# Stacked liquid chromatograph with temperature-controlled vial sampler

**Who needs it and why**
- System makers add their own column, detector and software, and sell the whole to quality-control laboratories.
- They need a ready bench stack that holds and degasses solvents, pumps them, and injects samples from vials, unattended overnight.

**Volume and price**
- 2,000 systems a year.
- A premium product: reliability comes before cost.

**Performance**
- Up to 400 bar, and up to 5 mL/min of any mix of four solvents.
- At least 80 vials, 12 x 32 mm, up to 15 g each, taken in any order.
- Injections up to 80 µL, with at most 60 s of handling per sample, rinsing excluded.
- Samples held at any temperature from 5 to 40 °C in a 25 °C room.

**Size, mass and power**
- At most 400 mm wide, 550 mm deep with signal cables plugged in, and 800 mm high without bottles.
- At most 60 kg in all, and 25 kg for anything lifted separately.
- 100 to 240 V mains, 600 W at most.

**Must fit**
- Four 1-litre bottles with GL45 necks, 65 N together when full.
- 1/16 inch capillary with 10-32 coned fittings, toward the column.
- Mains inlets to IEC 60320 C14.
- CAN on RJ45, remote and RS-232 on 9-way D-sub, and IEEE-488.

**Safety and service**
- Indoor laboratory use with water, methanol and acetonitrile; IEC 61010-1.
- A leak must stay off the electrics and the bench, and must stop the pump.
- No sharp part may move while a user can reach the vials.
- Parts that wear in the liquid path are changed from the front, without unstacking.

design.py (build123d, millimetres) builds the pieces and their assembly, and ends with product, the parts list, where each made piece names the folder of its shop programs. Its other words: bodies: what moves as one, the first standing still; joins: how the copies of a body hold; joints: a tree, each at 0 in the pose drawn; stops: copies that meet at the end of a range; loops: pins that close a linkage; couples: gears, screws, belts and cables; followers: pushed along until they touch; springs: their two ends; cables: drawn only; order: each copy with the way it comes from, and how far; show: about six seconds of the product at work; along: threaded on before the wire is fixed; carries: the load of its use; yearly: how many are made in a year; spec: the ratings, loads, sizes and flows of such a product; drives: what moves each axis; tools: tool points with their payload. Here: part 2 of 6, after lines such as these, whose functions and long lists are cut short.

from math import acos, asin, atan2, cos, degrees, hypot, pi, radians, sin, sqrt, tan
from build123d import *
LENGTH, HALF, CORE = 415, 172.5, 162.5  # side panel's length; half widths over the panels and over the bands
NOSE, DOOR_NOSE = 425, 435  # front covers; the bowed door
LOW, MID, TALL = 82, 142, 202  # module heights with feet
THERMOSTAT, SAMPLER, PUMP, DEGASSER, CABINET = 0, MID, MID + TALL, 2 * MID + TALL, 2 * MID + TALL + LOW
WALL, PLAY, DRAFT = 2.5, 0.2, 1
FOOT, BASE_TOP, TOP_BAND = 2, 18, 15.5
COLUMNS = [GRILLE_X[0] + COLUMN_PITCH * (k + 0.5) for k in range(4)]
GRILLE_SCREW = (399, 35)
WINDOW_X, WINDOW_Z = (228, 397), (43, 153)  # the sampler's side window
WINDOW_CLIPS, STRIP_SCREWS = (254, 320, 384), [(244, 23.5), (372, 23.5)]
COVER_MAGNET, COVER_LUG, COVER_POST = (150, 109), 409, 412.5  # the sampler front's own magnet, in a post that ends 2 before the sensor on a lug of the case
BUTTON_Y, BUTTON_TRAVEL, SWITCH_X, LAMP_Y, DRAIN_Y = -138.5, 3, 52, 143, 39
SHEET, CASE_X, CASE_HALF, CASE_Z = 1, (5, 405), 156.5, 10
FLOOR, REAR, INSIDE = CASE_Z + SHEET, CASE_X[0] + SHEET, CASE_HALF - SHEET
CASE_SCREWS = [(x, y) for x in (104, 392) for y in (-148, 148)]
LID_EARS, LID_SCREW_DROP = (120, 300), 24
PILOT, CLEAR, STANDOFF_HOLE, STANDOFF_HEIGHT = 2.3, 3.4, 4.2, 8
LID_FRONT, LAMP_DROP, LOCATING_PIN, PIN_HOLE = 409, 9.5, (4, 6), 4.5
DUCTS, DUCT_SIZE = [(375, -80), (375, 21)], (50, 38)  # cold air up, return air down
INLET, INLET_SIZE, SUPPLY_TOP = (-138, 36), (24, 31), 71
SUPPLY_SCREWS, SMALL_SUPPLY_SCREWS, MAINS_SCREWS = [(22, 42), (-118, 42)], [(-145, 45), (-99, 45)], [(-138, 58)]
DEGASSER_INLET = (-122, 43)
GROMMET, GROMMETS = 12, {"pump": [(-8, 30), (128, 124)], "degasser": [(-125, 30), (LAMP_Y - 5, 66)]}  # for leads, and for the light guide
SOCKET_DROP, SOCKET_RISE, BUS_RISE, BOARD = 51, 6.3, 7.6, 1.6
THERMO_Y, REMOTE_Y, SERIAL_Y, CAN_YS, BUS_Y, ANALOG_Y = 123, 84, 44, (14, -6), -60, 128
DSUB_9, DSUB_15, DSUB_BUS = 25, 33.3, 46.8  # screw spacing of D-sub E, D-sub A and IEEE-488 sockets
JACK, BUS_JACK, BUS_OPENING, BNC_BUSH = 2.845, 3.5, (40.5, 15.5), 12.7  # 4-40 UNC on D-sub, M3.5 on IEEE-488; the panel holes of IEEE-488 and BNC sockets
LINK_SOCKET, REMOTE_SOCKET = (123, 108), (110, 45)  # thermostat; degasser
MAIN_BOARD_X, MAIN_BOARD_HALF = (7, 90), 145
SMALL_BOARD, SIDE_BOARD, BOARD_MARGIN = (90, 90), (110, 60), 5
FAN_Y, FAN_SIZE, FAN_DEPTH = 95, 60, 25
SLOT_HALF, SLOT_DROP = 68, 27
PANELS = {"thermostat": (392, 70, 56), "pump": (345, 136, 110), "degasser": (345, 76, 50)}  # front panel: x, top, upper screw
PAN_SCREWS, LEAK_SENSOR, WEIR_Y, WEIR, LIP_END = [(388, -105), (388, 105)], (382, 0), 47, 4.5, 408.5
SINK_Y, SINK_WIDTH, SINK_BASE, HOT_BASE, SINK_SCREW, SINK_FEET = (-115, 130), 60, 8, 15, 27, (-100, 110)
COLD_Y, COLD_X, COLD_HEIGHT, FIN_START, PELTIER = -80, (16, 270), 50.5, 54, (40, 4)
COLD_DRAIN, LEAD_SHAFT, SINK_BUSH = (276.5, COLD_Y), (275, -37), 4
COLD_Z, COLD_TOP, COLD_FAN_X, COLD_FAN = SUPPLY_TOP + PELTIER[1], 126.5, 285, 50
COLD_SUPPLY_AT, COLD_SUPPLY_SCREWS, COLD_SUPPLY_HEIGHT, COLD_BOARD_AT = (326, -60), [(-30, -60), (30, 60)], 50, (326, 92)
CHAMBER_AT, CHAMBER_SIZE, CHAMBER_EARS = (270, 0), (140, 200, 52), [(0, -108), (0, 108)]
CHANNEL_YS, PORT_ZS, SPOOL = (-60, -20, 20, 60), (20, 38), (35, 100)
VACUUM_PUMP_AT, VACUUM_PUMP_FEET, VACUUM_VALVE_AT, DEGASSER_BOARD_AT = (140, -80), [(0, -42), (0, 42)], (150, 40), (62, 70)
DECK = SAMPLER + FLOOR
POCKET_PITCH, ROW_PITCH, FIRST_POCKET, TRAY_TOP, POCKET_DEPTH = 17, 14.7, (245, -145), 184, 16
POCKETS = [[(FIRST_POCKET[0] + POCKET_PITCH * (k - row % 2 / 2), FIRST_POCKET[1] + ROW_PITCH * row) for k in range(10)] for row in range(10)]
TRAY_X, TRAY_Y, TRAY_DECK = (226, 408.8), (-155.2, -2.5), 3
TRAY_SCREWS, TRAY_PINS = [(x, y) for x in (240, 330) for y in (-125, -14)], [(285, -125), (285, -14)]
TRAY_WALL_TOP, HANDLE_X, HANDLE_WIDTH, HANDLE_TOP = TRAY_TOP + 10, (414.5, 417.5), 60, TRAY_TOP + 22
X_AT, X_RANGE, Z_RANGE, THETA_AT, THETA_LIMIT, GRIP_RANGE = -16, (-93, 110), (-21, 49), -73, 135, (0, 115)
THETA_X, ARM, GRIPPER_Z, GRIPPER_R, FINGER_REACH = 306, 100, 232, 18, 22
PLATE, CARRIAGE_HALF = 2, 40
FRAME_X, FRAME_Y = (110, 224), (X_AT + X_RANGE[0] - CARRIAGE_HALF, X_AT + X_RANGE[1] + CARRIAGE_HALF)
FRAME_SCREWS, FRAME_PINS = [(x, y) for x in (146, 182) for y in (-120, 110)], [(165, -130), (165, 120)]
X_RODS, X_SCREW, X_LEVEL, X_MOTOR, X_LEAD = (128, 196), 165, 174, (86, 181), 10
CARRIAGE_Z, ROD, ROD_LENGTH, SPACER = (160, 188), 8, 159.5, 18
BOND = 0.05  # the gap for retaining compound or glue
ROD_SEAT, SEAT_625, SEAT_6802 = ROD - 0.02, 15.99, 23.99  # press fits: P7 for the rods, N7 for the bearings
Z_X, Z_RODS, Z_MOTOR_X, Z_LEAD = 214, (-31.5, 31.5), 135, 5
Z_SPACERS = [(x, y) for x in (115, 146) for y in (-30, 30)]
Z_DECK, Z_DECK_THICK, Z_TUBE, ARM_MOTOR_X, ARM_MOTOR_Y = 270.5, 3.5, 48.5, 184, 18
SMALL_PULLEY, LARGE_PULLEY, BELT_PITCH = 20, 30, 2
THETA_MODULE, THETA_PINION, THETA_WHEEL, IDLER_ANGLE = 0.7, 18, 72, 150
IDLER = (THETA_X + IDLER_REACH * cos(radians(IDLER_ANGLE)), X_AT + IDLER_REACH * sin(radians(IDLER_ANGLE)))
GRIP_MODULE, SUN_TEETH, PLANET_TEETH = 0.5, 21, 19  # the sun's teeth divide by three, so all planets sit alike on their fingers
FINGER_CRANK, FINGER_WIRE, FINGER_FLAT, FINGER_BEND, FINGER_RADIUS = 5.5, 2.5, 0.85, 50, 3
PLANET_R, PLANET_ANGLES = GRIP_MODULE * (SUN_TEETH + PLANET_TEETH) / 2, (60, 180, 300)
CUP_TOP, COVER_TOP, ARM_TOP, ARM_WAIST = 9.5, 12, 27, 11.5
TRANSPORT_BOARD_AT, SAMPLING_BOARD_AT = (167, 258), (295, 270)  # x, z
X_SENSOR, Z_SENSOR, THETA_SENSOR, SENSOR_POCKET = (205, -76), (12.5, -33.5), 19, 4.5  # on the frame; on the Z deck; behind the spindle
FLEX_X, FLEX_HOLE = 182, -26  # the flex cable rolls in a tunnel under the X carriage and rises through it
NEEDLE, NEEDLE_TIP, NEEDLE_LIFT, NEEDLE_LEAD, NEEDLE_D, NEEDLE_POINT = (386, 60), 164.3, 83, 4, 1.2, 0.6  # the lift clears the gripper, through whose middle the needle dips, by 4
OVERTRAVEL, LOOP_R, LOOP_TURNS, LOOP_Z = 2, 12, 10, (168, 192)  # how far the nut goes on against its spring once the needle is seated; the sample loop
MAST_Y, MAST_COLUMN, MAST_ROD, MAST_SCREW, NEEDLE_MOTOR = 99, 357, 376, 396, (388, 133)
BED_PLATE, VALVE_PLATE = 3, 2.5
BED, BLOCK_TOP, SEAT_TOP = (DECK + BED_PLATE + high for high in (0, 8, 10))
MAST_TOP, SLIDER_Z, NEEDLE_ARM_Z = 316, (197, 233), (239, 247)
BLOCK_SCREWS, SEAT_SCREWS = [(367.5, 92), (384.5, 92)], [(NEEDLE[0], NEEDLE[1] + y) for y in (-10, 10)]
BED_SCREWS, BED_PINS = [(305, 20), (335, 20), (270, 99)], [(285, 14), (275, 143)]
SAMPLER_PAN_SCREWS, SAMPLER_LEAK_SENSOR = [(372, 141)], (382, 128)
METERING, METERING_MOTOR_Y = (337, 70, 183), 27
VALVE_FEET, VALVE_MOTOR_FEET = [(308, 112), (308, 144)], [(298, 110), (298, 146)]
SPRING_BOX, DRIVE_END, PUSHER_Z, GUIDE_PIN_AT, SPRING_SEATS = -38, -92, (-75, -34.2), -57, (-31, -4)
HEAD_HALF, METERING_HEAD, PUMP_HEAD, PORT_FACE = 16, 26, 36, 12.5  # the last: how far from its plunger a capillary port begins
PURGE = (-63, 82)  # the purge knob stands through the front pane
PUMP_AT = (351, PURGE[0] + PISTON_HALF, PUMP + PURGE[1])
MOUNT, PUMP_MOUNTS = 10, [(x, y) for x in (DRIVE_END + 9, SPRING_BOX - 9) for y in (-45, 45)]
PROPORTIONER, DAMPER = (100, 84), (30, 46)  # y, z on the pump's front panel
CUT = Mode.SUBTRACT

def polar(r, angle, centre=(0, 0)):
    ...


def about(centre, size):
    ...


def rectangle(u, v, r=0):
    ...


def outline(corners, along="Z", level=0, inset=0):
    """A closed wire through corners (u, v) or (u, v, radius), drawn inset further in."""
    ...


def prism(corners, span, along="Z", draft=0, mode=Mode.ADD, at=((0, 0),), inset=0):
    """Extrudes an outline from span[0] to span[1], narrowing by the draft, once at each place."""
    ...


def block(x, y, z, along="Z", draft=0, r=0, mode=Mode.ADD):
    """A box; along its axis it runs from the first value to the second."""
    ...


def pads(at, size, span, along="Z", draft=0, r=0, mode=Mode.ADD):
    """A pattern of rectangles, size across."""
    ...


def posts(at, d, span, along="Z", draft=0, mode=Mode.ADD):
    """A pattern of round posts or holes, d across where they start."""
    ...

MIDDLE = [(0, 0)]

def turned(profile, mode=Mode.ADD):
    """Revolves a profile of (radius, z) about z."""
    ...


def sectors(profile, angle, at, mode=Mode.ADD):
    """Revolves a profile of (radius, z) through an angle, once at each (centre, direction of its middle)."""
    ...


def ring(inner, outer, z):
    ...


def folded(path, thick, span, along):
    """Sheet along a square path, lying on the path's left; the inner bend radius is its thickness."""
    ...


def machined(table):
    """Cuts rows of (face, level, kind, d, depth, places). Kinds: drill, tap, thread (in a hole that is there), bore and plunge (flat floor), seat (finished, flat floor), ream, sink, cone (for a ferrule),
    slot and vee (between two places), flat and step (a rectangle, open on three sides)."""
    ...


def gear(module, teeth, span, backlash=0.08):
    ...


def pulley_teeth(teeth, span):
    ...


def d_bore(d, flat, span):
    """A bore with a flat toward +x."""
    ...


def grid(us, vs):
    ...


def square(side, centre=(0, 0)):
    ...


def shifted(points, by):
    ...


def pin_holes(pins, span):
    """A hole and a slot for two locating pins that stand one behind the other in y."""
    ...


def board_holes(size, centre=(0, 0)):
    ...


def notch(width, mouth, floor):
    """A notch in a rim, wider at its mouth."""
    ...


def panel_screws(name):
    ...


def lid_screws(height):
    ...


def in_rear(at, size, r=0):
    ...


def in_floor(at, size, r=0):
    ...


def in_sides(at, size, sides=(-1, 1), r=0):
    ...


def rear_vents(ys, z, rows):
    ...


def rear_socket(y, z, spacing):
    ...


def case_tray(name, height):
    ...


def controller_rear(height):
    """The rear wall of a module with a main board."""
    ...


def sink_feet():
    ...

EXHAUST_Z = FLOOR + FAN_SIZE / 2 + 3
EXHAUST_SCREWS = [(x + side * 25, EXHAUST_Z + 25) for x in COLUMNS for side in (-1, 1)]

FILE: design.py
def make_thermostat_case():
    with BuildPart() as case:
        case_tray("thermostat", MID)
        rear_socket(*LINK_SOCKET, DSUB_15)
        in_rear([INLET], (INLET_SIZE[0] + 1, INLET_SIZE[1] + 1), 2)
        in_rear(MAINS_SCREWS, CLEAR)
        rear_vents([59 + 17 * k for k in range(4)], 34, 7)
        in_sides([(x, EXHAUST_Z) for x in COLUMNS], (52, 46), (-1,), 3)
        in_sides([(x, EXHAUST_Z) for x in COLUMNS], 50, (1,))
        in_sides(EXHAUST_SCREWS, CLEAR, (1,))
        in_sides(grid([COLD_SUPPLY_AT[0] + 19 * (k - 1.5) for k in range(4)], [22 + 5.5 * k for k in range(8)]), (15, 3), r=1.5)  # the supply's fan draws through these, from behind the grilles
        in_sides(panel_screws("thermostat"), CLEAR)
        in_sides([GRILLE_SCREW], PILOT)
        in_floor(sink_feet() + shifted(COLD_SUPPLY_SCREWS, COLD_SUPPLY_AT), CLEAR)
        in_floor(board_holes(SMALL_BOARD, COLD_BOARD_AT), STANDOFF_HOLE)
    return case.part


def make_sampler_case():
    with BuildPart() as case:
        case_tray("sampler", TALL)
        controller_rear(TALL)
        rear_socket(THERMO_Y, TALL - SOCKET_DROP, DSUB_15)
        folded([(COVER_LUG, COVER_MAGNET[0] - 2), (COVER_LUG, CASE_HALF), (CASE_X[1] - 5, CASE_HALF)], SHEET, about(COVER_MAGNET[1], 12), "Z")  # lug for the sensor that tells when the front cover is off
        block((WINDOW_X[0], NOSE), (-HALF, -INSIDE), (WINDOW_Z[0] - 6, WINDOW_Z[1] + 16), "Y", mode=CUT)  # the raised gripper stands in this over the first row of pockets
        block((WINDOW_X[1] - 30, NOSE), (-HALF, -INSIDE), (WINDOW_Z[1], WINDOW_Z[1] + 21), "Y", mode=CUT)  # room for the raised gripper
        in_sides(STRIP_SCREWS, PILOT, (-1,))
        in_sides(board_holes(SIDE_BOARD, (SAMPLING_BOARD_AT[0], SAMPLING_BOARD_AT[1] - SAMPLER)), STANDOFF_HOLE, (1,))
        in_sides([(TRANSPORT_BOARD_AT[0], TRANSPORT_BOARD_AT[1] - SAMPLER + 1)], (SIDE_BOARD[0] - 12, SIDE_BOARD[1] - 10), (1,), 4)  # the transport board is plugged through this
        in_floor(FRAME_SCREWS + BED_SCREWS + TRAY_SCREWS, PILOT)
        in_floor(FRAME_PINS + BED_PINS + TRAY_PINS, PIN_HOLE)
        in_floor(BED_TAPS, CLEAR)  # room for the tips of the sampling unit's screws
        in_floor(DUCTS, DUCT_SIZE, 3)
    return case.part


def make_pump_case():
    with BuildPart() as case:
        case_tray("pump", MID)
        controller_rear(MID)
        in_rear([(ANALOG_Y, MID - SOCKET_DROP)], BNC_BUSH)
        in_sides(panel_screws("pump"), CLEAR)
        in_floor(shifted(PUMP_MOUNTS, PUMP_AT), 4.5)
        in_floor(PAN_SCREWS, PILOT)
    return case.part


def make_degasser_case():
    with BuildPart() as case:
        case_tray("degasser", LOW)
        rear_socket(*REMOTE_SOCKET, DSUB_9)
        in_rear([DEGASSER_INLET], (INLET_SIZE[0] + 1, INLET_SIZE[1] + 1), 2)
        in_rear(SMALL_SUPPLY_SCREWS, CLEAR)
        in_sides(panel_screws("degasser"), CLEAR)
        in_floor(PAN_SCREWS + shifted(CHAMBER_EARS, CHAMBER_AT) + shifted(VACUUM_PUMP_FEET, VACUUM_PUMP_AT) + shifted([(0, -16), (0, 16)], VACUUM_VALVE_AT), PILOT)
        in_floor(board_holes(SMALL_BOARD, DEGASSER_BOARD_AT), STANDOFF_HOLE)
    return case.part


LID_HALF = CASE_HALF + SHEET + 0.1


def make_lid(ducts=False):
    """z = 0 on the top cover above it. The front flange carries the front feet of the modules above; the thermostat's lid lies on foam."""
    with BuildPart() as lid:
        folded([(LID_HALF, -12.5), (LID_HALF, -WALL), (-LID_HALF, -WALL), (-LID_HALF, -12.5)], SHEET, CASE_X, "X")
        for side in (-1, 1):
            span = (side * LID_HALF, side * (LID_HALF - SHEET))
            pads([(x, -21) for x in LID_EARS], (16, 18), span, "Y")
            posts(lid_screws(0), CLEAR, span, "Y", mode=CUT)
        if ducts:
            pads(DUCTS, DUCT_SIZE, (0, -5), r=3, mode=CUT)
        else:
            folded([(LID_FRONT, 1 - TOP_BAND), (LID_FRONT, -WALL), (CASE_X[1] - 10, -WALL)], SHEET, about(0, 2 * LID_HALF - 6), "Y")
            posts([(LAMP_Y, -LAMP_DROP)], 2, (LID_FRONT - SHEET, LID_FRONT), "X", mode=CUT)  # holds the light guide
    return lid.part


def make_thermostat_lid():
    return make_lid(ducts=True)


def front_panel(name):
    x, top, _ = PANELS[name]
    folded([(x - 14, -INSIDE), (x, -INSIDE), (x, INSIDE), (x - 14, INSIDE)], SHEET, (FLOOR + 2.6, top), "Z")
    posts(panel_screws(name), PILOT, (-HALF, HALF), "Y", mode=CUT)
    return (x, x - SHEET)


def make_thermostat_panel():
    with BuildPart() as panel:
        face = front_panel("thermostat")
        posts([(DRAIN_Y, 20)], 7, face, "X", mode=CUT)
        pads(grid([-110 + 17 * k for k in range(8)], [28 + 5.5 * k for k in range(6)]), (15, 3), face, "X", r=1.5, mode=CUT)
    return panel.part


def wet_screws():
    return grid(about(PROPORTIONER[0], 60), [PROPORTIONER[1]]) + grid(about(DAMPER[0], 54), [DAMPER[1]])


def make_pump_panel():
    with BuildPart() as panel:
        face = front_panel("pump")
        pads([(PUMP_AT[1], PURGE[1])], (76, 2 * HEAD_HALF + 4), face, "X", r=2, mode=CUT)
        posts([PROPORTIONER], 49, face, "X", mode=CUT)
        pads([DAMPER], (14, 44), face, "X", r=3, mode=CUT)
        posts(wet_screws(), CLEAR, face, "X", mode=CUT)
        posts(GROMMETS["pump"], GROMMET, face, "X", mode=CUT)
    return panel.part


def make_degasser_panel():
    with BuildPart() as panel:
        face = front_panel("degasser")
        posts(grid(CHANNEL_YS, [FLOOR + z for z in PORT_ZS]), 12, face, "X", mode=CUT)
        posts(GROMMETS["degasser"], GROMMET, face, "X", mode=CUT)
    return panel.part


def make_slot_cover():
    with BuildPart() as cover:
        pads(MIDDLE, (2 * SLOT_HALF + 14, 20), (0, SHEET), r=2)
        posts([(-SLOT_HALF, 0), (SLOT_HALF, 0)], CLEAR, (0, SHEET), mode=CUT)
    return cover.part


# ---------------------------------------------------------------- foam chassis (expanded polypropylene)
FOAM_HALF, SAMPLER_FOAM, PUMP_FOAM = INSIDE - 0.2, FRAME_X[0], PANELS["pump"][0] - 14


def board_level(height):
    return height - SOCKET_DROP - SOCKET_RISE - BOARD


def foam_bays(length, span):
    """What both halves leave free: the pump's drive and valves, and the tips of the lid's screws."""
    if length == PUMP_FOAM:
        pads([(265, PUMP_AT[1] - 2)], (230, 136), span, draft=DRAFT, r=5, mode=CUT)
        pads([(320, 62)], (110, 146), span, draft=DRAFT, r=5, mode=CUT)
        pads(grid(LID_EARS, (-INSIDE, INSIDE)), (14, 14), span, draft=DRAFT, r=3, mode=CUT)


def foam_pegs(length):
    """Ahead of where the board is set down before its sockets slide through the rear wall."""
    return grid([130 if length == PUMP_FOAM else 102], (-110, 110))


def lower_foam(height, length):
    top = board_level(height)
    with BuildPart() as foam:
        block((REAR + 0.2, length), (-FOAM_HALF, FOAM_HALF), (FLOOR, top), draft=0.6)
        foam_bays(length, (FLOOR, top))
        block((-10, 97.5), (-HALF, 31.5), (FLOOR, SUPPLY_TOP), draft=DRAFT, mode=CUT)  # supply
        block((-10, REAR + FAN_DEPTH + 1.2), about(FAN_Y, FAN_SIZE + 2.3), (FLOOR, FLOOR + FAN_SIZE), draft=DRAFT, mode=CUT)  # fan
        prism([(20, 20), (102, 20), (102, 63), (54, 63), (54, FAN_Y + 26), (20, FAN_Y + 26)], (FLOOR, FLOOR + 55), draft=DRAFT, mode=CUT)  # air duct to the supply
        pads([p for p in CASE_SCREWS if p[0] < length], (9, 20), (FLOOR, FLOOR + 4), draft=DRAFT, mode=CUT)
        block((-10, MAIN_BOARD_X[1] - 5), about(0, 2 * MAIN_BOARD_HALF - 10), (top, top - 4), draft=DRAFT, mode=CUT)  # under the board's leads
        block((88, 103), (8, 24), (FLOOR, top), draft=0.6, r=3, mode=CUT)  # supply cable
        if height == TALL:
            block((60, 130), (70, HALF), (FLOOR, FLOOR + 58), draft=DRAFT, mode=CUT)  # X motor
        posts(foam_pegs(length), 7, (top, top + 6), draft=5)
    return foam.part


def upper_foam(length):
    """z = 0 at the parting, under the board."""
    top = SOCKET_DROP + SOCKET_RISE + BOARD - WALL - SHEET
    with BuildPart() as foam:
        block((REAR + 0.2, length), (-FOAM_HALF + 1, FOAM_HALF - 1), (0, top), draft=0.6)
        foam_bays(length, (0, top))
        block((-10, MAIN_BOARD_X[1] + 0.5), about(0, 2 * MAIN_BOARD_HALF + 1), (0, BOARD), mode=CUT)
        block((-10, MAIN_BOARD_X[1] - 2), about(0, 2 * MAIN_BOARD_HALF - 3), (0, 42), draft=DRAFT, mode=CUT)
        block((80, min(length + 10, 280)), (-90, 90), (0, 24), draft=DRAFT, mode=CUT)  # cables
        posts(foam_pegs(length), 7, (0, 6), draft=5, mode=CUT)
    return foam.part


def make_sampler_lower_foam():
    return lower_foam(TALL, SAMPLER_FOAM)


def make_sampler_upper_foam():
    return upper_foam(SAMPLER_FOAM)


def make_pump_lower_foam():
    return lower_foam(MID, PUMP_FOAM)


def make_pump_upper_foam():
    return upper_foam(PUMP_FOAM)


def make_cold_tub():
    """Return air runs back along one channel, across to the open ends of the cold fins, and forward through them and the fan.
    Condensate runs off the sink's front end into a sump, which drains down between the last hot sink and the supply; no wet floor has another opening."""
    # The silicone that plugs the leads' shaft against draughts is not drawn
    floor, dry = COLD_TOP - COLD_FAN, COLD_Z + SINK_BASE + 2
    deep, shallow, z, across = (COLD_TOP, floor), (COLD_TOP, dry), (SUPPLY_TOP, COLD_TOP), about(COLD_Y, SINK_WIDTH + 1.2)
    with BuildPart() as tub:
        block((REAR + 0.2, CASE_X[1]), (-FOAM_HALF, FOAM_HALF - 26), z, draft=DRAFT)
        block((COLD_X[0] - 0.6, COLD_FAN_X - 3), across, (COLD_TOP, COLD_Z), draft=0.6, mode=CUT)
        block((COLD_X[1] + 0.5, COLD_FAN_X - 4), about(COLD_Y, SINK_WIDTH - 2), (COLD_Z, COLD_Z - 1), mode=CUT)
        block((COLD_FAN_X - 10, 398), about(COLD_Y, 46), deep, draft=DRAFT, r=3, mode=CUT)
        block((COLD_FAN_X - 0.9, COLD_FAN_X + 20.9), about(COLD_Y, COLD_FAN + 1.8), deep, draft=DRAFT, mode=CUT)
        block((12, 398), about(DUCTS[1][1], 44), shallow, draft=DRAFT, r=3, mode=CUT)
        block((12, FIN_START), (COLD_Y, DUCTS[1][1]), shallow, draft=DRAFT, mode=CUT)
        pads(grid(COLUMNS, [COLD_Y]), (PELTIER[0] + 0.4,) * 2, (SUPPLY_TOP, COLD_Z), draft=DRAFT, mode=CUT)
        posts(shifted(COLD_SCREWS, (0, COLD_Y)), 4, (SUPPLY_TOP, COLD_Z), mode=CUT)
        pads(grid(COLUMNS, [COLD_Y + 29]), (10, 22), (SUPPLY_TOP, COLD_Z), draft=DRAFT, mode=CUT)  # leads of the Peltier elements
        block((COLUMNS[0] - 8, LEAD_SHAFT[0] + 6), (COLD_Y + 36, COLD_Y + 56), (SUPPLY_TOP, COLD_Z + 6), draft=DRAFT, mode=CUT)
        pads([LEAD_SHAFT], (13, 12), z[::-1], draft=DRAFT, mode=CUT)  # leads of fan, sensor and cut-out rise here, and cross high above the sump
        block(about(LEAD_SHAFT[0], 11), (COLD_Y, LEAD_SHAFT[1]), (COLD_TOP, COLD_TOP - 9), draft=DRAFT, mode=CUT)
        block((-10, 30), (100, HALF), z, draft=DRAFT, mode=CUT)  # link socket
        posts([COLD_DRAIN], 6, (COLD_Z, SUPPLY_TOP), mode=CUT)  # grips the condensate tube
        pads(grid(LID_EARS, [-INSIDE]), (14, 14), z, draft=DRAFT, r=3, mode=CUT)
    return tub.part


COLD_COVER_Z = (COLD_TOP, MID - WALL - SHEET)
COLD_COVER = [(REAR + 0.2, 1 - FOAM_HALF), (CASE_X[1] + 4, 1 - FOAM_HALF), (CASE_X[1] + 4, LAMP_Y - 12), (375, LAMP_Y - 12), (375, FOAM_HALF - 1), (REAR + 0.2, FOAM_HALF - 1)]  # the corner is left to the light guide
COLD_WINDOWS = [rectangle(about(x, DUCT_SIZE[0]), about(y, DUCT_SIZE[1]), 3) for x, y in DUCTS]


def make_cold_cover():
    with BuildPart() as cover:
        prism(COLD_COVER, COLD_COVER_Z)
        for window in COLD_WINDOWS:
            prism(window, COLD_COVER_Z, mode=CUT)
    return cover.part


def make_air_adapter():
    """Leads through both covers; z = 0 on the thermostat's top cover, where its flange lies. Its mouth stands above the sampler's floor, so nothing spilt runs down it."""
    size, mouth = (DUCT_SIZE[0] - 0.6, DUCT_SIZE[1] - 0.6), FLOOR + 6
    with BuildPart() as adapter:
        pads(MIDDLE, (size[0] + 8, size[1] + 8), (0, FOOT - PLAY), r=5)
        pads(MIDDLE, size, (0, mouth), draft=0.6, r=3)
        pads(MIDDLE, size, (0, -6), draft=DRAFT, r=3)
        pads(MIDDLE, (size[0] - 3.4, size[1] - 3.4), (-6, mouth), draft=0.6, r=1.5, mode=CUT)
    return adapter.part


# ---------------------------------------------------------------- thermostat and degasser
def comb(width, base, height, fins):
    """A heat sink's section: a base on v = 0 with fins (middle, thickness) standing on it."""
    tips = [p for u, t in fins[::-1] for p in ((u + t / 2, base), (u + t / 2, height), (u - t / 2, height), (u - t / 2, base))]
    return [(-width / 2, 0), (width / 2, 0), *tips[1:-1]]


SINK_HEIGHT = SUPPLY_TOP - FLOOR
HOT_SECTION = [(u, SINK_HEIGHT - v) for u, v in comb(SINK_WIDTH, HOT_BASE, SINK_HEIGHT, [(-SINK_SCREW, 6), *((8.6 * k, 3.5) for k in range(-2, 3)), (SINK_SCREW, 6)])]
HOT_HOLES = [("+Z", SINK_HEIGHT, "tap", 3, 11, [(-SINK_SCREW, COLD_Y), (SINK_SCREW, COLD_Y)]), ("-Z", 0, "tap", 3, 8, list(zip((-SINK_SCREW, SINK_SCREW), SINK_FEET)))]
COLD_SECTION = comb(SINK_WIDTH, SINK_BASE, COLD_HEIGHT, [(u, 2.5) for u in (-28.75, -21.25, -13.75, -6.25, 6.25, 13.75, 21.25, 28.75)])
COLD_SCREWS = [(x + side * SINK_SCREW, 0) for x in COLUMNS for side in (-1, 1)]
COLD_HOLES = [("+Z", COLD_HEIGHT, "step", 0, COLD_HEIGHT - SINK_BASE, [(COLD_X[0] - 1, -SINK_WIDTH / 2 - 1), (FIN_START, SINK_WIDTH / 2 + 1)]),  # the air comes in from the side here
              ("-Z", 0, "drill", 5, SINK_BASE + 0.5, COLD_SCREWS)]  # air round each screw, and a bush under its head, keep it off the cold metal


def make_hot_sink():
    with BuildPart() as sink:
        prism(HOT_SECTION, SINK_Y, "Y")
        machined(HOT_HOLES)
    return sink.part


def make_cold_sink():
    with BuildPart() as sink:
        prism(COLD_SECTION, COLD_X, "X")
        machined(COLD_HOLES)
    return sink.part


CHAMBER_WALL, UNION, UNION_IN, UNION_OUT, SPOOL_Z = 4, 8, 7, 16, sum(PORT_ZS) / 2
CHAMBER_HOLES = [("+X", CHAMBER_SIZE[0] / 2, "drill", UNION, 6, grid(CHANNEL_YS, PORT_ZS)), ("-X", -CHAMBER_SIZE[0] / 2, "drill", UNION, 6, [(CHANNEL_YS[2], PORT_ZS[1])])]


def make_vacuum_chamber(moulded=False):
    size, top = CHAMBER_SIZE[:2], CHAMBER_SIZE[2]
    with BuildPart() as chamber:
        pads(MIDDLE, size, (CHAMBER_WALL, top), draft=DRAFT, r=8)
        pads(MIDDLE, [s - 2 * CHAMBER_WALL for s in size], (CHAMBER_WALL, top - CHAMBER_WALL), draft=DRAFT, r=5, mode=CUT)
        pads([(0, y) for y in range(-80, 81, 40)], (size[0] - 30, 2.8), (top - CHAMBER_WALL, CHAMBER_WALL), draft=0.6)  # webs that prop roof and floor against the vacuum
        machined([] if moulded else CHAMBER_HOLES)
    return chamber.part


def make_chamber_floor():
    size = CHAMBER_SIZE[:2]
    with BuildPart() as floor:
        pads(MIDDLE, (size[0] + 2, size[1] + 30), (CHAMBER_WALL, 0), draft=DRAFT, r=8)
        for inset, mode in ((CHAMBER_WALL + 0.3, Mode.ADD), (CHAMBER_WALL + 2.3, CUT)):  # the tongue that locates the dome for welding
            prism(rectangle(about(0, size[0]), about(0, size[1]), 8), (CHAMBER_WALL, CHAMBER_WALL + 2.5), inset=inset, mode=mode)
        pads([(0, y) for y in CHANNEL_YS], (SPOOL[1] + 4, 2.8), (CHAMBER_WALL, SPOOL_Z - SPOOL[0] / 2), draft=DRAFT)  # the membranes' spools lie on these
        posts(CHAMBER_EARS, CLEAR, (0, CHAMBER_WALL), mode=CUT)
    return floor.part


# ---------------------------------------------------------------- vial tray
TRAY_WALL, TRAY_UNDER = 1.6, TRAY_TOP - TRAY_DECK
VIAL_Z = TRAY_TOP - POCKET_DEPTH


def make_vial_tray():
    places = [p for row in POCKETS for p in row]
    cup = Solid.revolve(Face(outline([(0, VIAL_Z - 1.3), (7.15, VIAL_Z - 1.3), (7.4, TRAY_UNDER), (0, TRAY_UNDER)], "Y")), 360, Axis.Z)
    pocket = Solid.revolve(Face(outline([(0, VIAL_Z - 2), (2.5, VIAL_Z - 2), (2.5, VIAL_Z), (6.05, VIAL_Z), (6.25, TRAY_UNDER + 0.6), (8, TRAY_TOP), (0, TRAY_TOP)], "Y")), 360, Axis.Z)  # takes a 12 x 32 vial; condensate drains through its floor
    inside, middle = TRAY_WALL + PLAY, sum(TRAY_Y) / 2
    rear, front = TRAY_X[0] + inside + 1.5, TRAY_X[1] - inside - 1.5
    with BuildPart() as tray:
        block(TRAY_X, TRAY_Y, (TRAY_UNDER, TRAY_TOP), r=2)
        block((TRAY_X[1] - 2, TRAY_X[1] - 0.1), (TRAY_Y[0] + 4, TRAY_Y[1] - 4), (TRAY_TOP, TRAY_WALL_TOP), draft=1.5)
        block((TRAY_X[1] - 1, HANDLE_X[1]), about(middle, HANDLE_WIDTH), (TRAY_UNDER, TRAY_TOP))
        block(HANDLE_X, about(middle, HANDLE_WIDTH), (TRAY_TOP, HANDLE_TOP), draft=DRAFT)  # the handle stands behind the door, below the gripper's body
        pads([(sum(HANDLE_X) / 2 - 2.5, middle + y) for y in about(0, HANDLE_WIDTH - 2)], (7, 1.8), (TRAY_TOP, TRAY_WALL_TOP), draft=1.5)
        for y in (TRAY_Y[0] + inside + 0.9, TRAY_Y[1] - inside - 0.9):  # skids with sloping ends lead it into its base
            skid = [outline(rectangle((rear + run, front - run), about(y, thick)), "Z", z) for run, thick, z in ((0, 1.8, TRAY_UNDER), (6, 1, TRAY_UNDER - 6))]
            add(Solid.make_loft(skid, ruled=True))
        for x in (TRAY_X[0] + inside + 0.9, TRAY_X[1] - inside - 0.9):
            pads([(x, y) for y in (TRAY_Y[0] + 12, TRAY_Y[1] - 9)], (1.8, 8), (TRAY_UNDER, TRAY_UNDER - 4), draft=6)
        with Locations(places):
            add(cup)
            add(pocket, mode=CUT)
    return tray.part


def make_tray_base():
    """The air chamber under the tray."""
    plan, floor = rectangle(TRAY_X, TRAY_Y, 3), (DECK, DECK + TRAY_WALL)
    with BuildPart() as base:
        prism(plan, (TRAY_UNDER, DECK), draft=0.6)
        prism(plan, (TRAY_UNDER, floor[1]), draft=0.6, inset=TRAY_WALL, mode=CUT)
        pads(DUCTS[:1], DUCT_SIZE, floor, r=3, mode=CUT)
        prism(notch(16, TRAY_UNDER, TRAY_UNDER - 14), about(TRAY_X[0], 6), "X", mode=CUT, at=[(y, 0) for y in range(-130, -29, 25)])  # the air leaves here, past all the pockets
        posts(TRAY_SCREWS, CLEAR, floor, mode=CUT)
        pin_holes(TRAY_PINS, floor)
        posts([CASE_SCREWS[2]], 7, floor, mode=CUT)
        pads([(x, TRAY_Y[0]) for x, _ in STRIP_SCREWS], (7, 7), (DECK, DECK + 16), draft=DRAFT, mode=CUT)
    return base.part


# ---------------------------------------------------------------- transport
NEMA_14, NEMA_17, NEMA_23 = 26, 31, 47.14  # screw squares of the motor faces
BELT_SETTING = 4  # a motor's screws have room in their holes to tension its belt
FRAME_HOLES = [("+Y", FRAME_Y[1] + PLATE, "ream", SEAT_625, PLATE + 0.5, [(X_SCREW, X_LEVEL)]), ("-Y", FRAME_Y[0] - PLATE, "ream", SEAT_625, PLATE + 0.5, [(X_SCREW, X_LEVEL)])]


def make_transport_frame():
    left, right = FRAME_Y[0] - PLATE, FRAME_Y[1] + PLATE
    wall, across = (FRAME_Y[1], right), (left, right)
    with BuildPart() as frame:
        folded([(left, X_LEVEL + 18), (left, DECK), (right, DECK), (right, TRANSPORT_BOARD_AT[1] + 33)], PLATE, FRAME_X, "X")
        block((X_MOTOR[0] - 22, FRAME_X[0] + 1), wall, about(X_MOTOR[1], 42), "Y")
        posts([(x, X_LEVEL) for x in X_RODS], 4.2, across, "Y", mode=CUT)
        posts([X_MOTOR], 24, wall, "Y", mode=CUT)
        pads(square(NEMA_17, X_MOTOR), (CLEAR + 1.6, CLEAR), wall, "Y", r=CLEAR / 2, mode=CUT)  # slots to tension the belt
        posts(board_holes(SIDE_BOARD, TRANSPORT_BOARD_AT), STANDOFF_HOLE, wall, "Y", mode=CUT)
        pads([(FLEX_X, DECK + 13)], (14, 6), wall, "Y", r=2, mode=CUT)  # flex cables
        posts(FRAME_SCREWS, CLEAR, (DECK, DECK + PLATE), mode=CUT)
        pin_holes(FRAME_PINS, (DECK, DECK + PLATE))
        posts([(X_SCREW, X_LEVEL)], SEAT_625, across, "Y", mode=CUT)
    return frame.part


NUT, X_NUT_LENGTH, NUT_LENGTH, BUSH, BUSH_LENGTH = 14, 24, 16, 10, 12
X_SECTION = [(FRAME_X[0] + 1, CARRIAGE_Z[0], 1), (137, CARRIAGE_Z[0], 1), (137, 171, 2), (154, 171, 2), (154, CARRIAGE_Z[0], 1), (176, CARRIAGE_Z[0], 1), (176, 180, 2), (188, 180, 2), (188, CARRIAGE_Z[0], 1),
             (Z_X + 10.5, CARRIAGE_Z[0], 1), (Z_X + 10.5, CARRIAGE_Z[1], 1), (FRAME_X[0] + 1, CARRIAGE_Z[1], 1)]

X_CARRIAGE_HOLES = [
    ("+Y", CARRIAGE_HALF, "ream", BUSH, 2 * CARRIAGE_HALF + 0.5, [(x, X_LEVEL) for x in X_RODS]), ("+Y", CARRIAGE_HALF, "drill", 11, 2 * CARRIAGE_HALF + 0.5, [(X_SCREW, X_LEVEL)]),
    ("+Y", CARRIAGE_HALF, "bore", 17, 2.5, [(X_SCREW, X_LEVEL)]), ("+Y", CARRIAGE_HALF, "seat", NUT + BOND, X_NUT_LENGTH + 2.5, [(X_SCREW, X_LEVEL)]), ("-Y", -CARRIAGE_HALF, "bore", 17, 2.5, [(X_SCREW, X_LEVEL)]),
    ("+Z", CARRIAGE_Z[1], "ream", ROD_SEAT, 28.5, [(Z_X, y) for y in Z_RODS]), ("+Z", CARRIAGE_Z[1], "drill", 13, 28.5, [(Z_X, 0)]), ("+Z", CARRIAGE_Z[1], "seat", SEAT_625, 5, [(Z_X, 0)]),
    ("+Z", CARRIAGE_Z[1], "tap", 4, 11.5, Z_SPACERS), ("+Z", CARRIAGE_Z[1], "drill", 8, 8.5, [(FLEX_X, FLEX_HOLE)]), ("-Z", CARRIAGE_Z[0], "seat", SEAT_625, 5, [(Z_X, 0)])]


def make_x_carriage():
    with BuildPart() as carriage:
        prism(X_SECTION, (-CARRIAGE_HALF, CARRIAGE_HALF), "Y")
        machined(X_CARRIAGE_HOLES)
    return carriage.part


def make_z_motor_plate():
    with BuildPart() as plate:
        block((FRAME_X[0] + 0.5, Z_MOTOR_X + 22), (-36, 36), (0, PLATE), r=2)
        posts([(Z_MOTOR_X, 0)], 22.3, (0, PLATE), mode=CUT)
        posts(square(NEMA_17, (Z_MOTOR_X, 0)), CLEAR, (0, PLATE), mode=CUT)
        pads(Z_SPACERS, (5.9, 4.3), (0, PLATE), r=2.15, mode=CUT)  # slots to tension the belt, under screws that are reached from above
    return plate.part


def make_z_flag():
    """Stops the Z carriage at the top of a rod, and is what its home sensor sees."""
    with BuildPart() as flag:
        block((-5, Z_SENSOR[0] + 4.5), (-5, 5), (0, PLATE), r=2)
        posts(MIDDLE, 4.3, (0, PLATE), mode=CUT)
    return flag.part


SPACER_PROFILE, SLEEVE_PROFILE = ring(4.3, 8, (0, SPACER)), ring(ROD - 0.1, 12, (0, Z_DECK - Z_TUBE + Z_RANGE[0] - CARRIAGE_Z[1]))


def lathe_piece(profile, holes=()):
    with BuildPart() as piece:
        turned(profile)
        machined(holes)
    return piece.part


def make_spacer():
    return lathe_piece(SPACER_PROFILE)


def make_stop_sleeve():
    return lathe_piece(SLEEVE_PROFILE)


# The Z carriage has its origin on the Z screw, on top of its deck.
SPINDLE_AT, IDLER_AT, ARM_MOTORS = (THETA_X - Z_X, 0), (IDLER[0] - Z_X, IDLER[1] - X_AT), [(ARM_MOTOR_X - Z_X, y) for y in (ARM_MOTOR_Y, -ARM_MOTOR_Y)]
THETA_SENSOR_AT = (SPINDLE_AT[0] - THETA_SENSOR, 0)
Z_CARRIAGE_HOLES = [
    ("+Z", 0, "ream", BUSH, Z_TUBE + 0.5, [(0, y) for y in Z_RODS]), ("+Z", 0, "seat", SEAT_6802, 5, [SPINDLE_AT]), ("+Z", 0, "ream", 4, 11, [IDLER_AT]),
    ("+Z", 0, "drill", BELT_SETTING, Z_DECK_THICK + 0.5, [p for m in ARM_MOTORS for p in square(NEMA_14, m)]), ("-Z", -Z_TUBE, "seat", NUT + BOND, NUT_LENGTH, MIDDLE), ("-Z", -11, "seat", SEAT_6802, 5, [SPINDLE_AT])]


def make_z_carriage(cast=False):
    half, under, rear = CARRIAGE_HALF - 0.4, -Z_DECK_THICK, ARM_MOTORS[0][0] - 19
    with BuildPart() as carriage:
        prism([(rear, -half, 3), (Z_SENSOR[0] + 10.5, -half, 10), (SPINDLE_AT[0] + 17, -17, 16), (SPINDLE_AT[0] + 17, 17, 16), (12, half, 10), (rear, half, 3)], (0, under), draft=3)
        posts([(0, y) for y in Z_RODS], 15.6, (under, -Z_TUBE), draft=DRAFT)
        posts(MIDDLE, 20.4, (under, -Z_TUBE), draft=DRAFT)
        block((-2, 2), Z_RODS, (under, -Z_TUBE + 8), draft=DRAFT)
        posts([SPINDLE_AT], 31, (under, -11), draft=3)
        posts([IDLER_AT], 9, (under, -10.5), draft=3)
        for side in (-1, 1):
            prism([(4, side * 29.5), (SPINDLE_AT[0] - 8, side * 7), (SPINDLE_AT[0] - 8, side * 10.6), (4, side * 33.1)], (under, -10.5), draft=3)
        pads([Z_SENSOR], (12, 11), (under, -SENSOR_POCKET - 2.5), draft=3, r=1)  # the home sensors lie in pockets, looking up, with a groove each for the flex
        pads(shifted([THETA_SENSOR_AT], (0, -2)), (10, 16), (under, -SENSOR_POCKET - 2.5), draft=3, r=1)
        pads(shifted([Z_SENSOR], (0, -0.5)), (7, 7), (0, -SENSOR_POCKET), draft=3, mode=CUT)
        pads(shifted([THETA_SENSOR_AT], (0, -2)), (5, 11), (0, -SENSOR_POCKET), draft=3, mode=CUT)
        for x, y in (Z_SENSOR, THETA_SENSOR_AT):
            block(about(x, 3), (-half - 1, y), (0, -1.2), draft=3, mode=CUT)
        posts([(0, y) for y in Z_RODS], 9.4, (-Z_TUBE, 0), draft=1.3, mode=CUT)
        posts(MIDDLE, 13, (-Z_TUBE, 0), draft=1.3, mode=CUT)
        posts([SPINDLE_AT], 22.6, (-11, 0), draft=3, mode=CUT)
        posts(ARM_MOTORS, 23.4, (under, 0), draft=5, mode=CUT)
        if not cast:
            machined(Z_CARRIAGE_HOLES)
    return carriage.part


SHAFT, SHAFT_FLAT, GRIP_FIT = 5, 2, 0.08  # motor shafts and screw ends; how much smaller moulded bores are


def make_small_pulley():
    with BuildPart() as pulley:
        posts(MIDDLE, 15, (0, 1))
        pulley_teeth(SMALL_PULLEY, (1, 8))
        d_bore(SHAFT + BOND, SHAFT_FLAT + BOND / 2, (0, 8))
    return pulley.part


def make_large_pulley():
    with BuildPart() as pulley:
        posts(MIDDLE, 8, (0, 1.5))
        posts(MIDDLE, 21, (1.5, 2.5))
        pulley_teeth(LARGE_PULLEY, (2.5, 9.5))
        turned([(4.5, 3.5), (6.6, 3.5), (6.75, 9.5), (4.35, 9.5)], CUT)
        d_bore(SHAFT - GRIP_FIT, SHAFT_FLAT, (0, 9.5))
        posts(MIDDLE, 5.6, (0, 1.6), draft=10, mode=CUT)
    return pulley.part


def make_theta_idler():
    """Pinion and pulley in one; z = 0 on the deck."""
    with BuildPart() as idler:
        posts(MIDDLE, 8, (0.1, 0.5))
        gear(THETA_MODULE, THETA_PINION, (0.5, 6))
        posts(MIDDLE, 21, (6, 7))
        pulley_teeth(LARGE_PULLEY, (7, 14))
        turned([(4.5, 8), (6.6, 8), (6.75, 14), (4.35, 14)], CUT)
        turned([(0, 0), (2.15, 0), (2.08, 7), (2.15, 14), (0, 14)], CUT)
    return idler.part


IDLER_PIN_PROFILE = [(0, -9), (1.7, -9), (2.012, -8.6), (2.012, 14.2), (3, 14.2), (3, 15.2), (0, 15.2)]


def make_idler_pin():
    return lathe_piece(IDLER_PIN_PROFILE)


WHEEL_SEAT, WHEEL_FLAT, WHEEL_HUB = 14, 5.5, 3.6


def make_theta_wheel():
    with BuildPart() as wheel:
        gear(THETA_MODULE, THETA_WHEEL, (0.6, 5.5))
        turned([(0, WHEEL_HUB), (9.4, WHEEL_HUB), (9.4, 3), (21.6, 3), (21.7, 5.5), (0, 5.5)], CUT)
        posts(MIDDLE, 17.6, (0, 0.6))
        window = THETA_LIMIT + 7
        sectors(ring(2 * THETA_SENSOR - 5, 2 * THETA_SENSOR + 4, (0, 5.5)), window, [((0, 0), 180 + window / 2)], CUT)  # the sensor sees the white web with the arm to the right, and none with it to the left
        d_bore(WHEEL_SEAT - GRIP_FIT, WHEEL_FLAT, (0, 5.5))
    return wheel.part


# Arm and gripper: z = 0 under the gripper's body, the arm along +x.
ARM_UNDER, DECK_ABOVE = ARM_TOP - WALL, Z_DECK - GRIPPER_Z
SPINDLE_SCREWS = [polar(11.8, a) for a in (60, 180, 300)]
CIRCLIP_GROOVE = (13.4, (DECK_ABOVE + WHEEL_HUB, DECK_ABOVE + WHEEL_HUB + 1.1))  # DIN 471, 14
CLIP_GROOVE = (4, (DECK_ABOVE + 14, DECK_ABOVE + 14.8))  # DIN 6799, 4


def groove(d, root, z):
    return [(d / 2, z[0]), (root / 2, z[0]), (root / 2, z[1]), (d / 2, z[1])]


SPINDLE_PROFILE = [(3.5, ARM_UNDER - 3), (15, ARM_UNDER - 3), (15, ARM_UNDER), (8.5, ARM_UNDER), (8.5, DECK_ABOVE - 11), (7.503, DECK_ABOVE - 11), (7.503, DECK_ABOVE - 0.3), (WHEEL_SEAT / 2, DECK_ABOVE),
                   *groove(WHEEL_SEAT, *CIRCLIP_GROOVE), (WHEEL_SEAT / 2, DECK_ABOVE + 5.4), (WHEEL_SEAT / 2 - 0.4, DECK_ABOVE + 5.8), (3.5, DECK_ABOVE + 5.8)]
SPINDLE_HOLES = [("+Z", DECK_ABOVE + 5.8, "flat", 0, 5.8, [(WHEEL_FLAT, -5), (8, 5)]), ("-Z", ARM_UNDER - 3, "tap", 3, 4, SPINDLE_SCREWS)]
ARM_BELT = COVER_TOP + 1.3
DRIVE_SHAFT_Z, UPPER_PULLEY = (ARM_BELT, DECK_ABOVE + 16), DECK_ABOVE + 6
DRIVE_SHAFT_PROFILE = [(0, DRIVE_SHAFT_Z[0]), (2.2, DRIVE_SHAFT_Z[0]), (2.495, DRIVE_SHAFT_Z[0] + 0.3), *groove(4.99, *CLIP_GROOVE), (2.495, DRIVE_SHAFT_Z[1] - 0.3), (2.2, DRIVE_SHAFT_Z[1]), (0, DRIVE_SHAFT_Z[1])]
DRIVE_SHAFT_FLATS = [("+X", 2.5, "flat", 0, 2.5 - SHAFT_FLAT, [(-3, z0), (3, z1)]) for z0, z1 in ((DRIVE_SHAFT_Z[0] - 1, DRIVE_SHAFT_Z[0] + 8), (UPPER_PULLEY, DRIVE_SHAFT_Z[1]))]
CUP_SCREWS, COVER_SCREW, ARM_ENDS = [polar(13.8, a - 60) for a in PLANET_ANGLES], (22, 0), [(0, 0), (ARM, 0)]
PLANETS = [polar(PLANET_R, a) for a in PLANET_ANGLES]
LUG_R, LUG_ANGLE, SUN_FLANGE = (2.55, 4), 30, 13.4  # a lug under each planet runs in an arc in the cup's floor: it times the planet, and its ends are the fingers' stops


def make_theta_spindle():
    return lathe_piece(SPINDLE_PROFILE, SPINDLE_HOLES)


def make_drive_shaft():
    return lathe_piece(DRIVE_SHAFT_PROFILE, DRIVE_SHAFT_FLATS)


def cup_bosses(span, centre=(0, 0)):
    """The bosses of the cup's screws, joined to the wall."""
    for x, y in CUP_SCREWS:
        a = degrees(atan2(y, x))
        prism([(*polar(side * 2.5, a + 90, polar(r, a, centre)), round_) for r, side, round_ in ((11.1, -1, 2.4), (17, -1, 0), (17, 1, 0), (11.1, 1, 2.4))], span, draft=DRAFT)


def arm_plan(inset, span, draft, mode=Mode.ADD):
    posts(ARM_ENDS, 2 * (GRIPPER_R - inset), span, draft=draft, mode=mode)
    block((0, ARM), about(0, 2 * (ARM_WAIST - inset)), span, draft=draft, mode=mode)


def make_arm():
    bosses = shifted(CUP_SCREWS, (ARM, 0)) + [COVER_SCREW]
    with BuildPart() as arm:
        arm_plan(0, (COVER_TOP, ARM_TOP), DRAFT)
        fillet(arm.edges().group_by(Axis.Z)[-1], 1)
        arm_plan(2, (COVER_TOP, ARM_UNDER), DRAFT, CUT)
        cup_bosses((ARM_UNDER, COVER_TOP), (ARM, 0))
        posts([COVER_SCREW], 5, (ARM_UNDER, COVER_TOP), draft=DRAFT)
        posts(bosses, 1.85, (COVER_TOP, COVER_TOP + 10), draft=0.6, mode=CUT)
        posts(MIDDLE, 17.1, (ARM_UNDER, ARM_TOP), mode=CUT)
        posts([(ARM, 0)], 7.2, (ARM_UNDER, ARM_TOP), mode=CUT)
        posts([(ARM, 0)], 8.2, (ARM_UNDER, ARM_UNDER + 0.6), draft=45, mode=CUT)
        posts(SPINDLE_SCREWS, 3.1, (ARM_UNDER, ARM_TOP), mode=CUT)
        posts(SPINDLE_SCREWS, 6.72, (ARM_TOP, ARM_TOP - 1.85), draft=45, mode=CUT)
    return arm.part


def make_arm_cover():
    z, wall = (CUP_TOP, COVER_TOP), GRIPPER_R - 2.06
    with BuildPart() as cover:
        arm_plan(-0.4, z, 0)
        for face, way, more in ((CUP_TOP, -1, []), (COVER_TOP, 1, [((0, 0), 180)])):  # tongues centre cup and arm on it, and stand between their bosses to clock them
            tongue = [(wall - 1.2, face), (wall, face), (wall, face + way * 0.7), (wall - 0.5, face + way * 1.2), (wall - 1.2, face + way * 1.2)]
            sectors(tongue, 98, [((ARM, 0), a) for a in PLANET_ANGLES if way < 0 or a != 180] + more)
        posts([(ARM, 0)], SUN_FLANGE + 0.4, z, mode=CUT)
        posts(shifted(PLANETS, (ARM, 0)), FINGER_WIRE + PLAY, z, mode=CUT)
        posts(shifted(PLANETS, (ARM, 0)), FINGER_WIRE + PLAY + 1, (CUP_TOP, CUP_TOP + 0.6), draft=45, mode=CUT)
        posts(shifted(CUP_SCREWS, (ARM, 0)) + [COVER_SCREW], 2.5, z, mode=CUT)
    return cover.part


def make_gripper_cup():
    with BuildPart() as cup:
        posts(MIDDLE, 2 * GRIPPER_R, (CUP_TOP, 0), draft=DRAFT)
        fillet(cup.edges().group_by(Axis.Z)[0], 1.8)
        posts(MIDDLE, 2 * GRIPPER_R - 4, (CUP_TOP, 2), draft=DRAFT, mode=CUT)
        cup_bosses((2, CUP_TOP))
        posts(CUP_SCREWS, 2.5, (CUP_TOP, 0), draft=0.6, mode=CUT)
        posts(PLANETS, FINGER_WIRE + PLAY, (0, 2), mode=CUT)
        sectors(ring(2 * LUG_R[0] - 0.4, 2 * LUG_R[1] + 0.4, (0.8, 2)), GRIP_RANGE[1] + LUG_ANGLE, zip(PLANETS, PLANET_ANGLES), CUT)
        posts(MIDDLE, 7.2, (0, 2), mode=CUT)
        posts(MIDDLE, 8.2, (2, 1.4), draft=45, mode=CUT)
    return cup.part


def make_sun_wheel():
    """Hollow, so that the needle can pass."""
    with BuildPart() as sun:
        posts(MIDDLE, 7, (0, 2.2))
        gear(GRIP_MODULE, SUN_TEETH, (2.2, 7.4))
        posts(MIDDLE, 11.8, (ARM_BELT - 1, 7.4), draft=DRAFT)
        posts(MIDDLE, SUN_FLANGE, (ARM_BELT, ARM_BELT - 1), draft=3)
        pulley_teeth(SMALL_PULLEY, (ARM_BELT, ARM_BELT + 7))
        posts(MIDDLE, 9.4, (ARM_BELT + 7, ARM_UNDER - PLAY), draft=DRAFT)
        posts(MIDDLE, 7, (ARM_UNDER - PLAY, ARM_TOP))
        posts(MIDDLE, 4.6, (0, ARM_TOP), draft=0.6, mode=CUT)
    return sun.part


def make_planet():
    with BuildPart() as planet:
        gear(GRIP_MODULE, PLANET_TEETH, (2.2, 7))
        posts(MIDDLE, 6, (7, CUP_TOP - PLAY))
        sectors(ring(2 * LUG_R[0], 2 * LUG_R[1] - 0.1, (1, 2.2)), LUG_ANGLE, [((0, 0), 180 - GRIP_RANGE[1] / 2)])
        d_bore(FINGER_WIRE + BOND, FINGER_FLAT + BOND / 2, (0, CUP_TOP))
    return planet.part


FINGER_KNEE, FINGER_END = -2.4, 2.2 - FINGER_REACH
FINGER_PATH = [(0, 0, COVER_TOP), (0, 0, FINGER_KNEE), (FINGER_CRANK, 0, FINGER_KNEE - FINGER_CRANK / tan(radians(FINGER_BEND))), (FINGER_CRANK, 0, FINGER_END)]


def bent_wire(path, radius, d, bore=0):
    with BuildPart() as wire:
        with BuildLine() as line:
            FilletPolyline(*path, radius=radius)
        with BuildSketch(Plane(path[0], z_dir=Vector(path[1]) - Vector(path[0]))):
            Circle(d / 2)
            if bore:
                Circle(bore / 2, mode=CUT)
        sweep(path=line.line)
    return wire.part


FINGER_FLATS = [("+X", FINGER_WIRE / 2, "flat", 0, FINGER_WIRE / 2 - FINGER_FLAT, [(-2, 2.2), (2, COVER_TOP + 0.2)])]


def make_finger():
    with BuildPart() as finger:
        add(bent_wire(FINGER_PATH, FINGER_RADIUS, FINGER_WIRE))
        machined(FINGER_FLATS)
    return finger.part


def make_finger_cap():
    """Its point finds the way between two vial caps from 1.9 off."""
    with BuildPart() as cap:
        turned([(0, -FINGER_REACH - 0.3), (0.9, -FINGER_REACH - 0.3, 0.4), (2.2, FINGER_END, 2), (2.25, 7 - FINGER_REACH), (1.15, 7 - FINGER_REACH), (1.15, FINGER_END), (0, FINGER_END)])
    return cap.part


# ---------------------------------------------------------------- sampling unit
UPRIGHT_X = METERING[0] + DRIVE_END
METERING_SCREWS = [(-14, -14), (14, 14)]
BED_TAPS = SEAT_SCREWS + VALVE_FEET + VALVE_MOTOR_FEET + SAMPLER_PAN_SCREWS
BED_SINKS = [("-Z", DECK, "drill", CLEAR, BED_PLATE + 1, BLOCK_SCREWS), ("-Z", DECK, "sink", 6.8, 3.4, BLOCK_SCREWS)]


def make_sampling_bed():
    wall, z = (UPRIGHT_X - BED_PLATE, UPRIGHT_X), (DECK, BED)
    with BuildPart() as bed:
        folded([(wall[0], METERING[2] + 23), (wall[0], DECK), (270, DECK)], BED_PLATE, (4, 93), "Y")
        prism([(262, 4), (345, 4), (345, 44), (CASE_X[1], 44), (CASE_X[1], 143), (380, 143), (380, 153), (262, 153)], z)
        posts([(METERING[1], METERING[2])], 23, wall, "X", mode=CUT)
        posts([(METERING_MOTOR_Y, METERING[2])], 24, wall, "X", mode=CUT)
        pads(square(NEMA_17, (METERING_MOTOR_Y, METERING[2])), (CLEAR + 1.6, CLEAR), wall, "X", r=CLEAR / 2, mode=CUT)
        posts(shifted(METERING_SCREWS, METERING[1:]), CLEAR, wall, "X", mode=CUT)
        posts(BED_SCREWS, CLEAR, z, mode=CUT)
        pin_holes(BED_PINS, z)
        posts(BED_TAPS, 3, z, mode=CUT)
        machined(BED_SINKS)
    return bed.part


MAST_X, BLOCK_Y, TOP_PLATE_Y, TOP_PLATE, COLUMN = (348, 408), (88, 112), (88, 153), 6, 15
BLOCK_HOLES = [("+Z", BLOCK_TOP, "ream", ROD_SEAT, 8.5, [(MAST_ROD, MAST_Y)]), ("+Z", BLOCK_TOP, "drill", 13, 8.5, [(MAST_SCREW, MAST_Y)]), ("+Z", BLOCK_TOP, "seat", SEAT_625, 5, [(MAST_SCREW, MAST_Y)]),
               ("-Z", BED, "tap", 3, 9, BLOCK_SCREWS), ("-Z", BED, "drill", 4.5, 8.5, [(MAST_COLUMN, MAST_Y)]), ("-Z", BED, "bore", 8, 4.4, [(MAST_COLUMN, MAST_Y)])]
TOP_PLATE_HOLES = [("-Z", MAST_TOP, "drill", 13, 6.5, [(MAST_SCREW, MAST_Y)]), ("-Z", MAST_TOP, "seat", SEAT_625, 5, [(MAST_SCREW, MAST_Y)]), ("-Z", MAST_TOP, "drill", 23.5, 6.5, [NEEDLE_MOTOR]),
                   ("-Z", MAST_TOP, "drill", BELT_SETTING, 6.5, square(NEMA_17, NEEDLE_MOTOR)), ("-Z", MAST_TOP, "drill", 4.2, 6.5, [(MAST_COLUMN, MAST_Y), (MAST_ROD, MAST_Y)])]
COLUMN_HOLES = [("+Z", MAST_TOP - BLOCK_TOP, "tap", 4, 12, MIDDLE), ("-Z", 0, "tap", 4, 12, MIDDLE)]
SLIDER_X = (368, 406)
# A clamp plate holds the needle in a vee, open to the door. The nut floats in the arm on a spring: a pin in a slot lifts the arm by it, and lets it go on once the needle is seated.
VEE, CLAMP_PLATE = 1.2, (20, 2)
ARM_END = NEEDLE[1] + NEEDLE_D / sqrt(2) - VEE
NEEDLE_ARM_SECTION = [(MAST_Y - 10, SLIDER_Z[0], 1), (MAST_Y + 10, SLIDER_Z[0], 1), (MAST_Y + 10, SLIDER_Z[1], 1), (87, SLIDER_Z[1], 1), (87, NEEDLE_ARM_Z[1], 2), (ARM_END, NEEDLE_ARM_Z[1], 0.5), (ARM_END, NEEDLE_ARM_Z[0], 0.5),
                      (81, NEEDLE_ARM_Z[0], 2), (81, SLIDER_Z[1] - 8, 2), (MAST_Y - 10, SLIDER_Z[1] - 8, 2)]
CLAMP_SCREWS, LOOP_HOLE = grid(about(NEEDLE[0], 11), [sum(NEEDLE_ARM_Z) / 2]), (NEEDLE[0], 84)
SEAT_SPRING = {"wire": 1.3, "outer": 13.4, "active_coils": 5.5, "free_length": 31, "fitted_length": 15}  # 36 N with the needle lifted, 41 N seated, 46 N at the end of the slot; the needle buckles at 71 N
SPRING_FLOOR = SLIDER_Z[0] + 2.5
NUT_Z = SPRING_FLOOR + SEAT_SPRING["fitted_length"]
NUT_PIN = (4.5, NUT_LENGTH / 2)  # where it starts: from the screw's axis, and up the nut
NEEDLE_ARM_HOLES = [("+Z", SLIDER_Z[1], "ream", BUSH, 36.5, [(MAST_ROD, MAST_Y)]), ("+Z", SLIDER_Z[1], "drill", 9, 36.5, [(MAST_SCREW, MAST_Y)]), ("+Z", SLIDER_Z[1], "seat", NUT + 0.05, SLIDER_Z[1] - SPRING_FLOOR, [(MAST_SCREW, MAST_Y)]),
                    ("+Z", NEEDLE_ARM_Z[1], "drill", 3, 22.5, [LOOP_HOLE]), ("-Y", ARM_END, "tap", 3, 8, CLAMP_SCREWS), ("-Y", ARM_END, "vee", 2 * VEE, VEE, grid([NEEDLE[0]], (NEEDLE_ARM_Z[0] - 2, NEEDLE_ARM_Z[1] + 2))),
                    ("+Y", MAST_Y + 10, "slot", 4.1, 4, grid([MAST_SCREW], about(NUT_Z + NUT_PIN[1], 2 * OVERTRAVEL - 0.1)))]
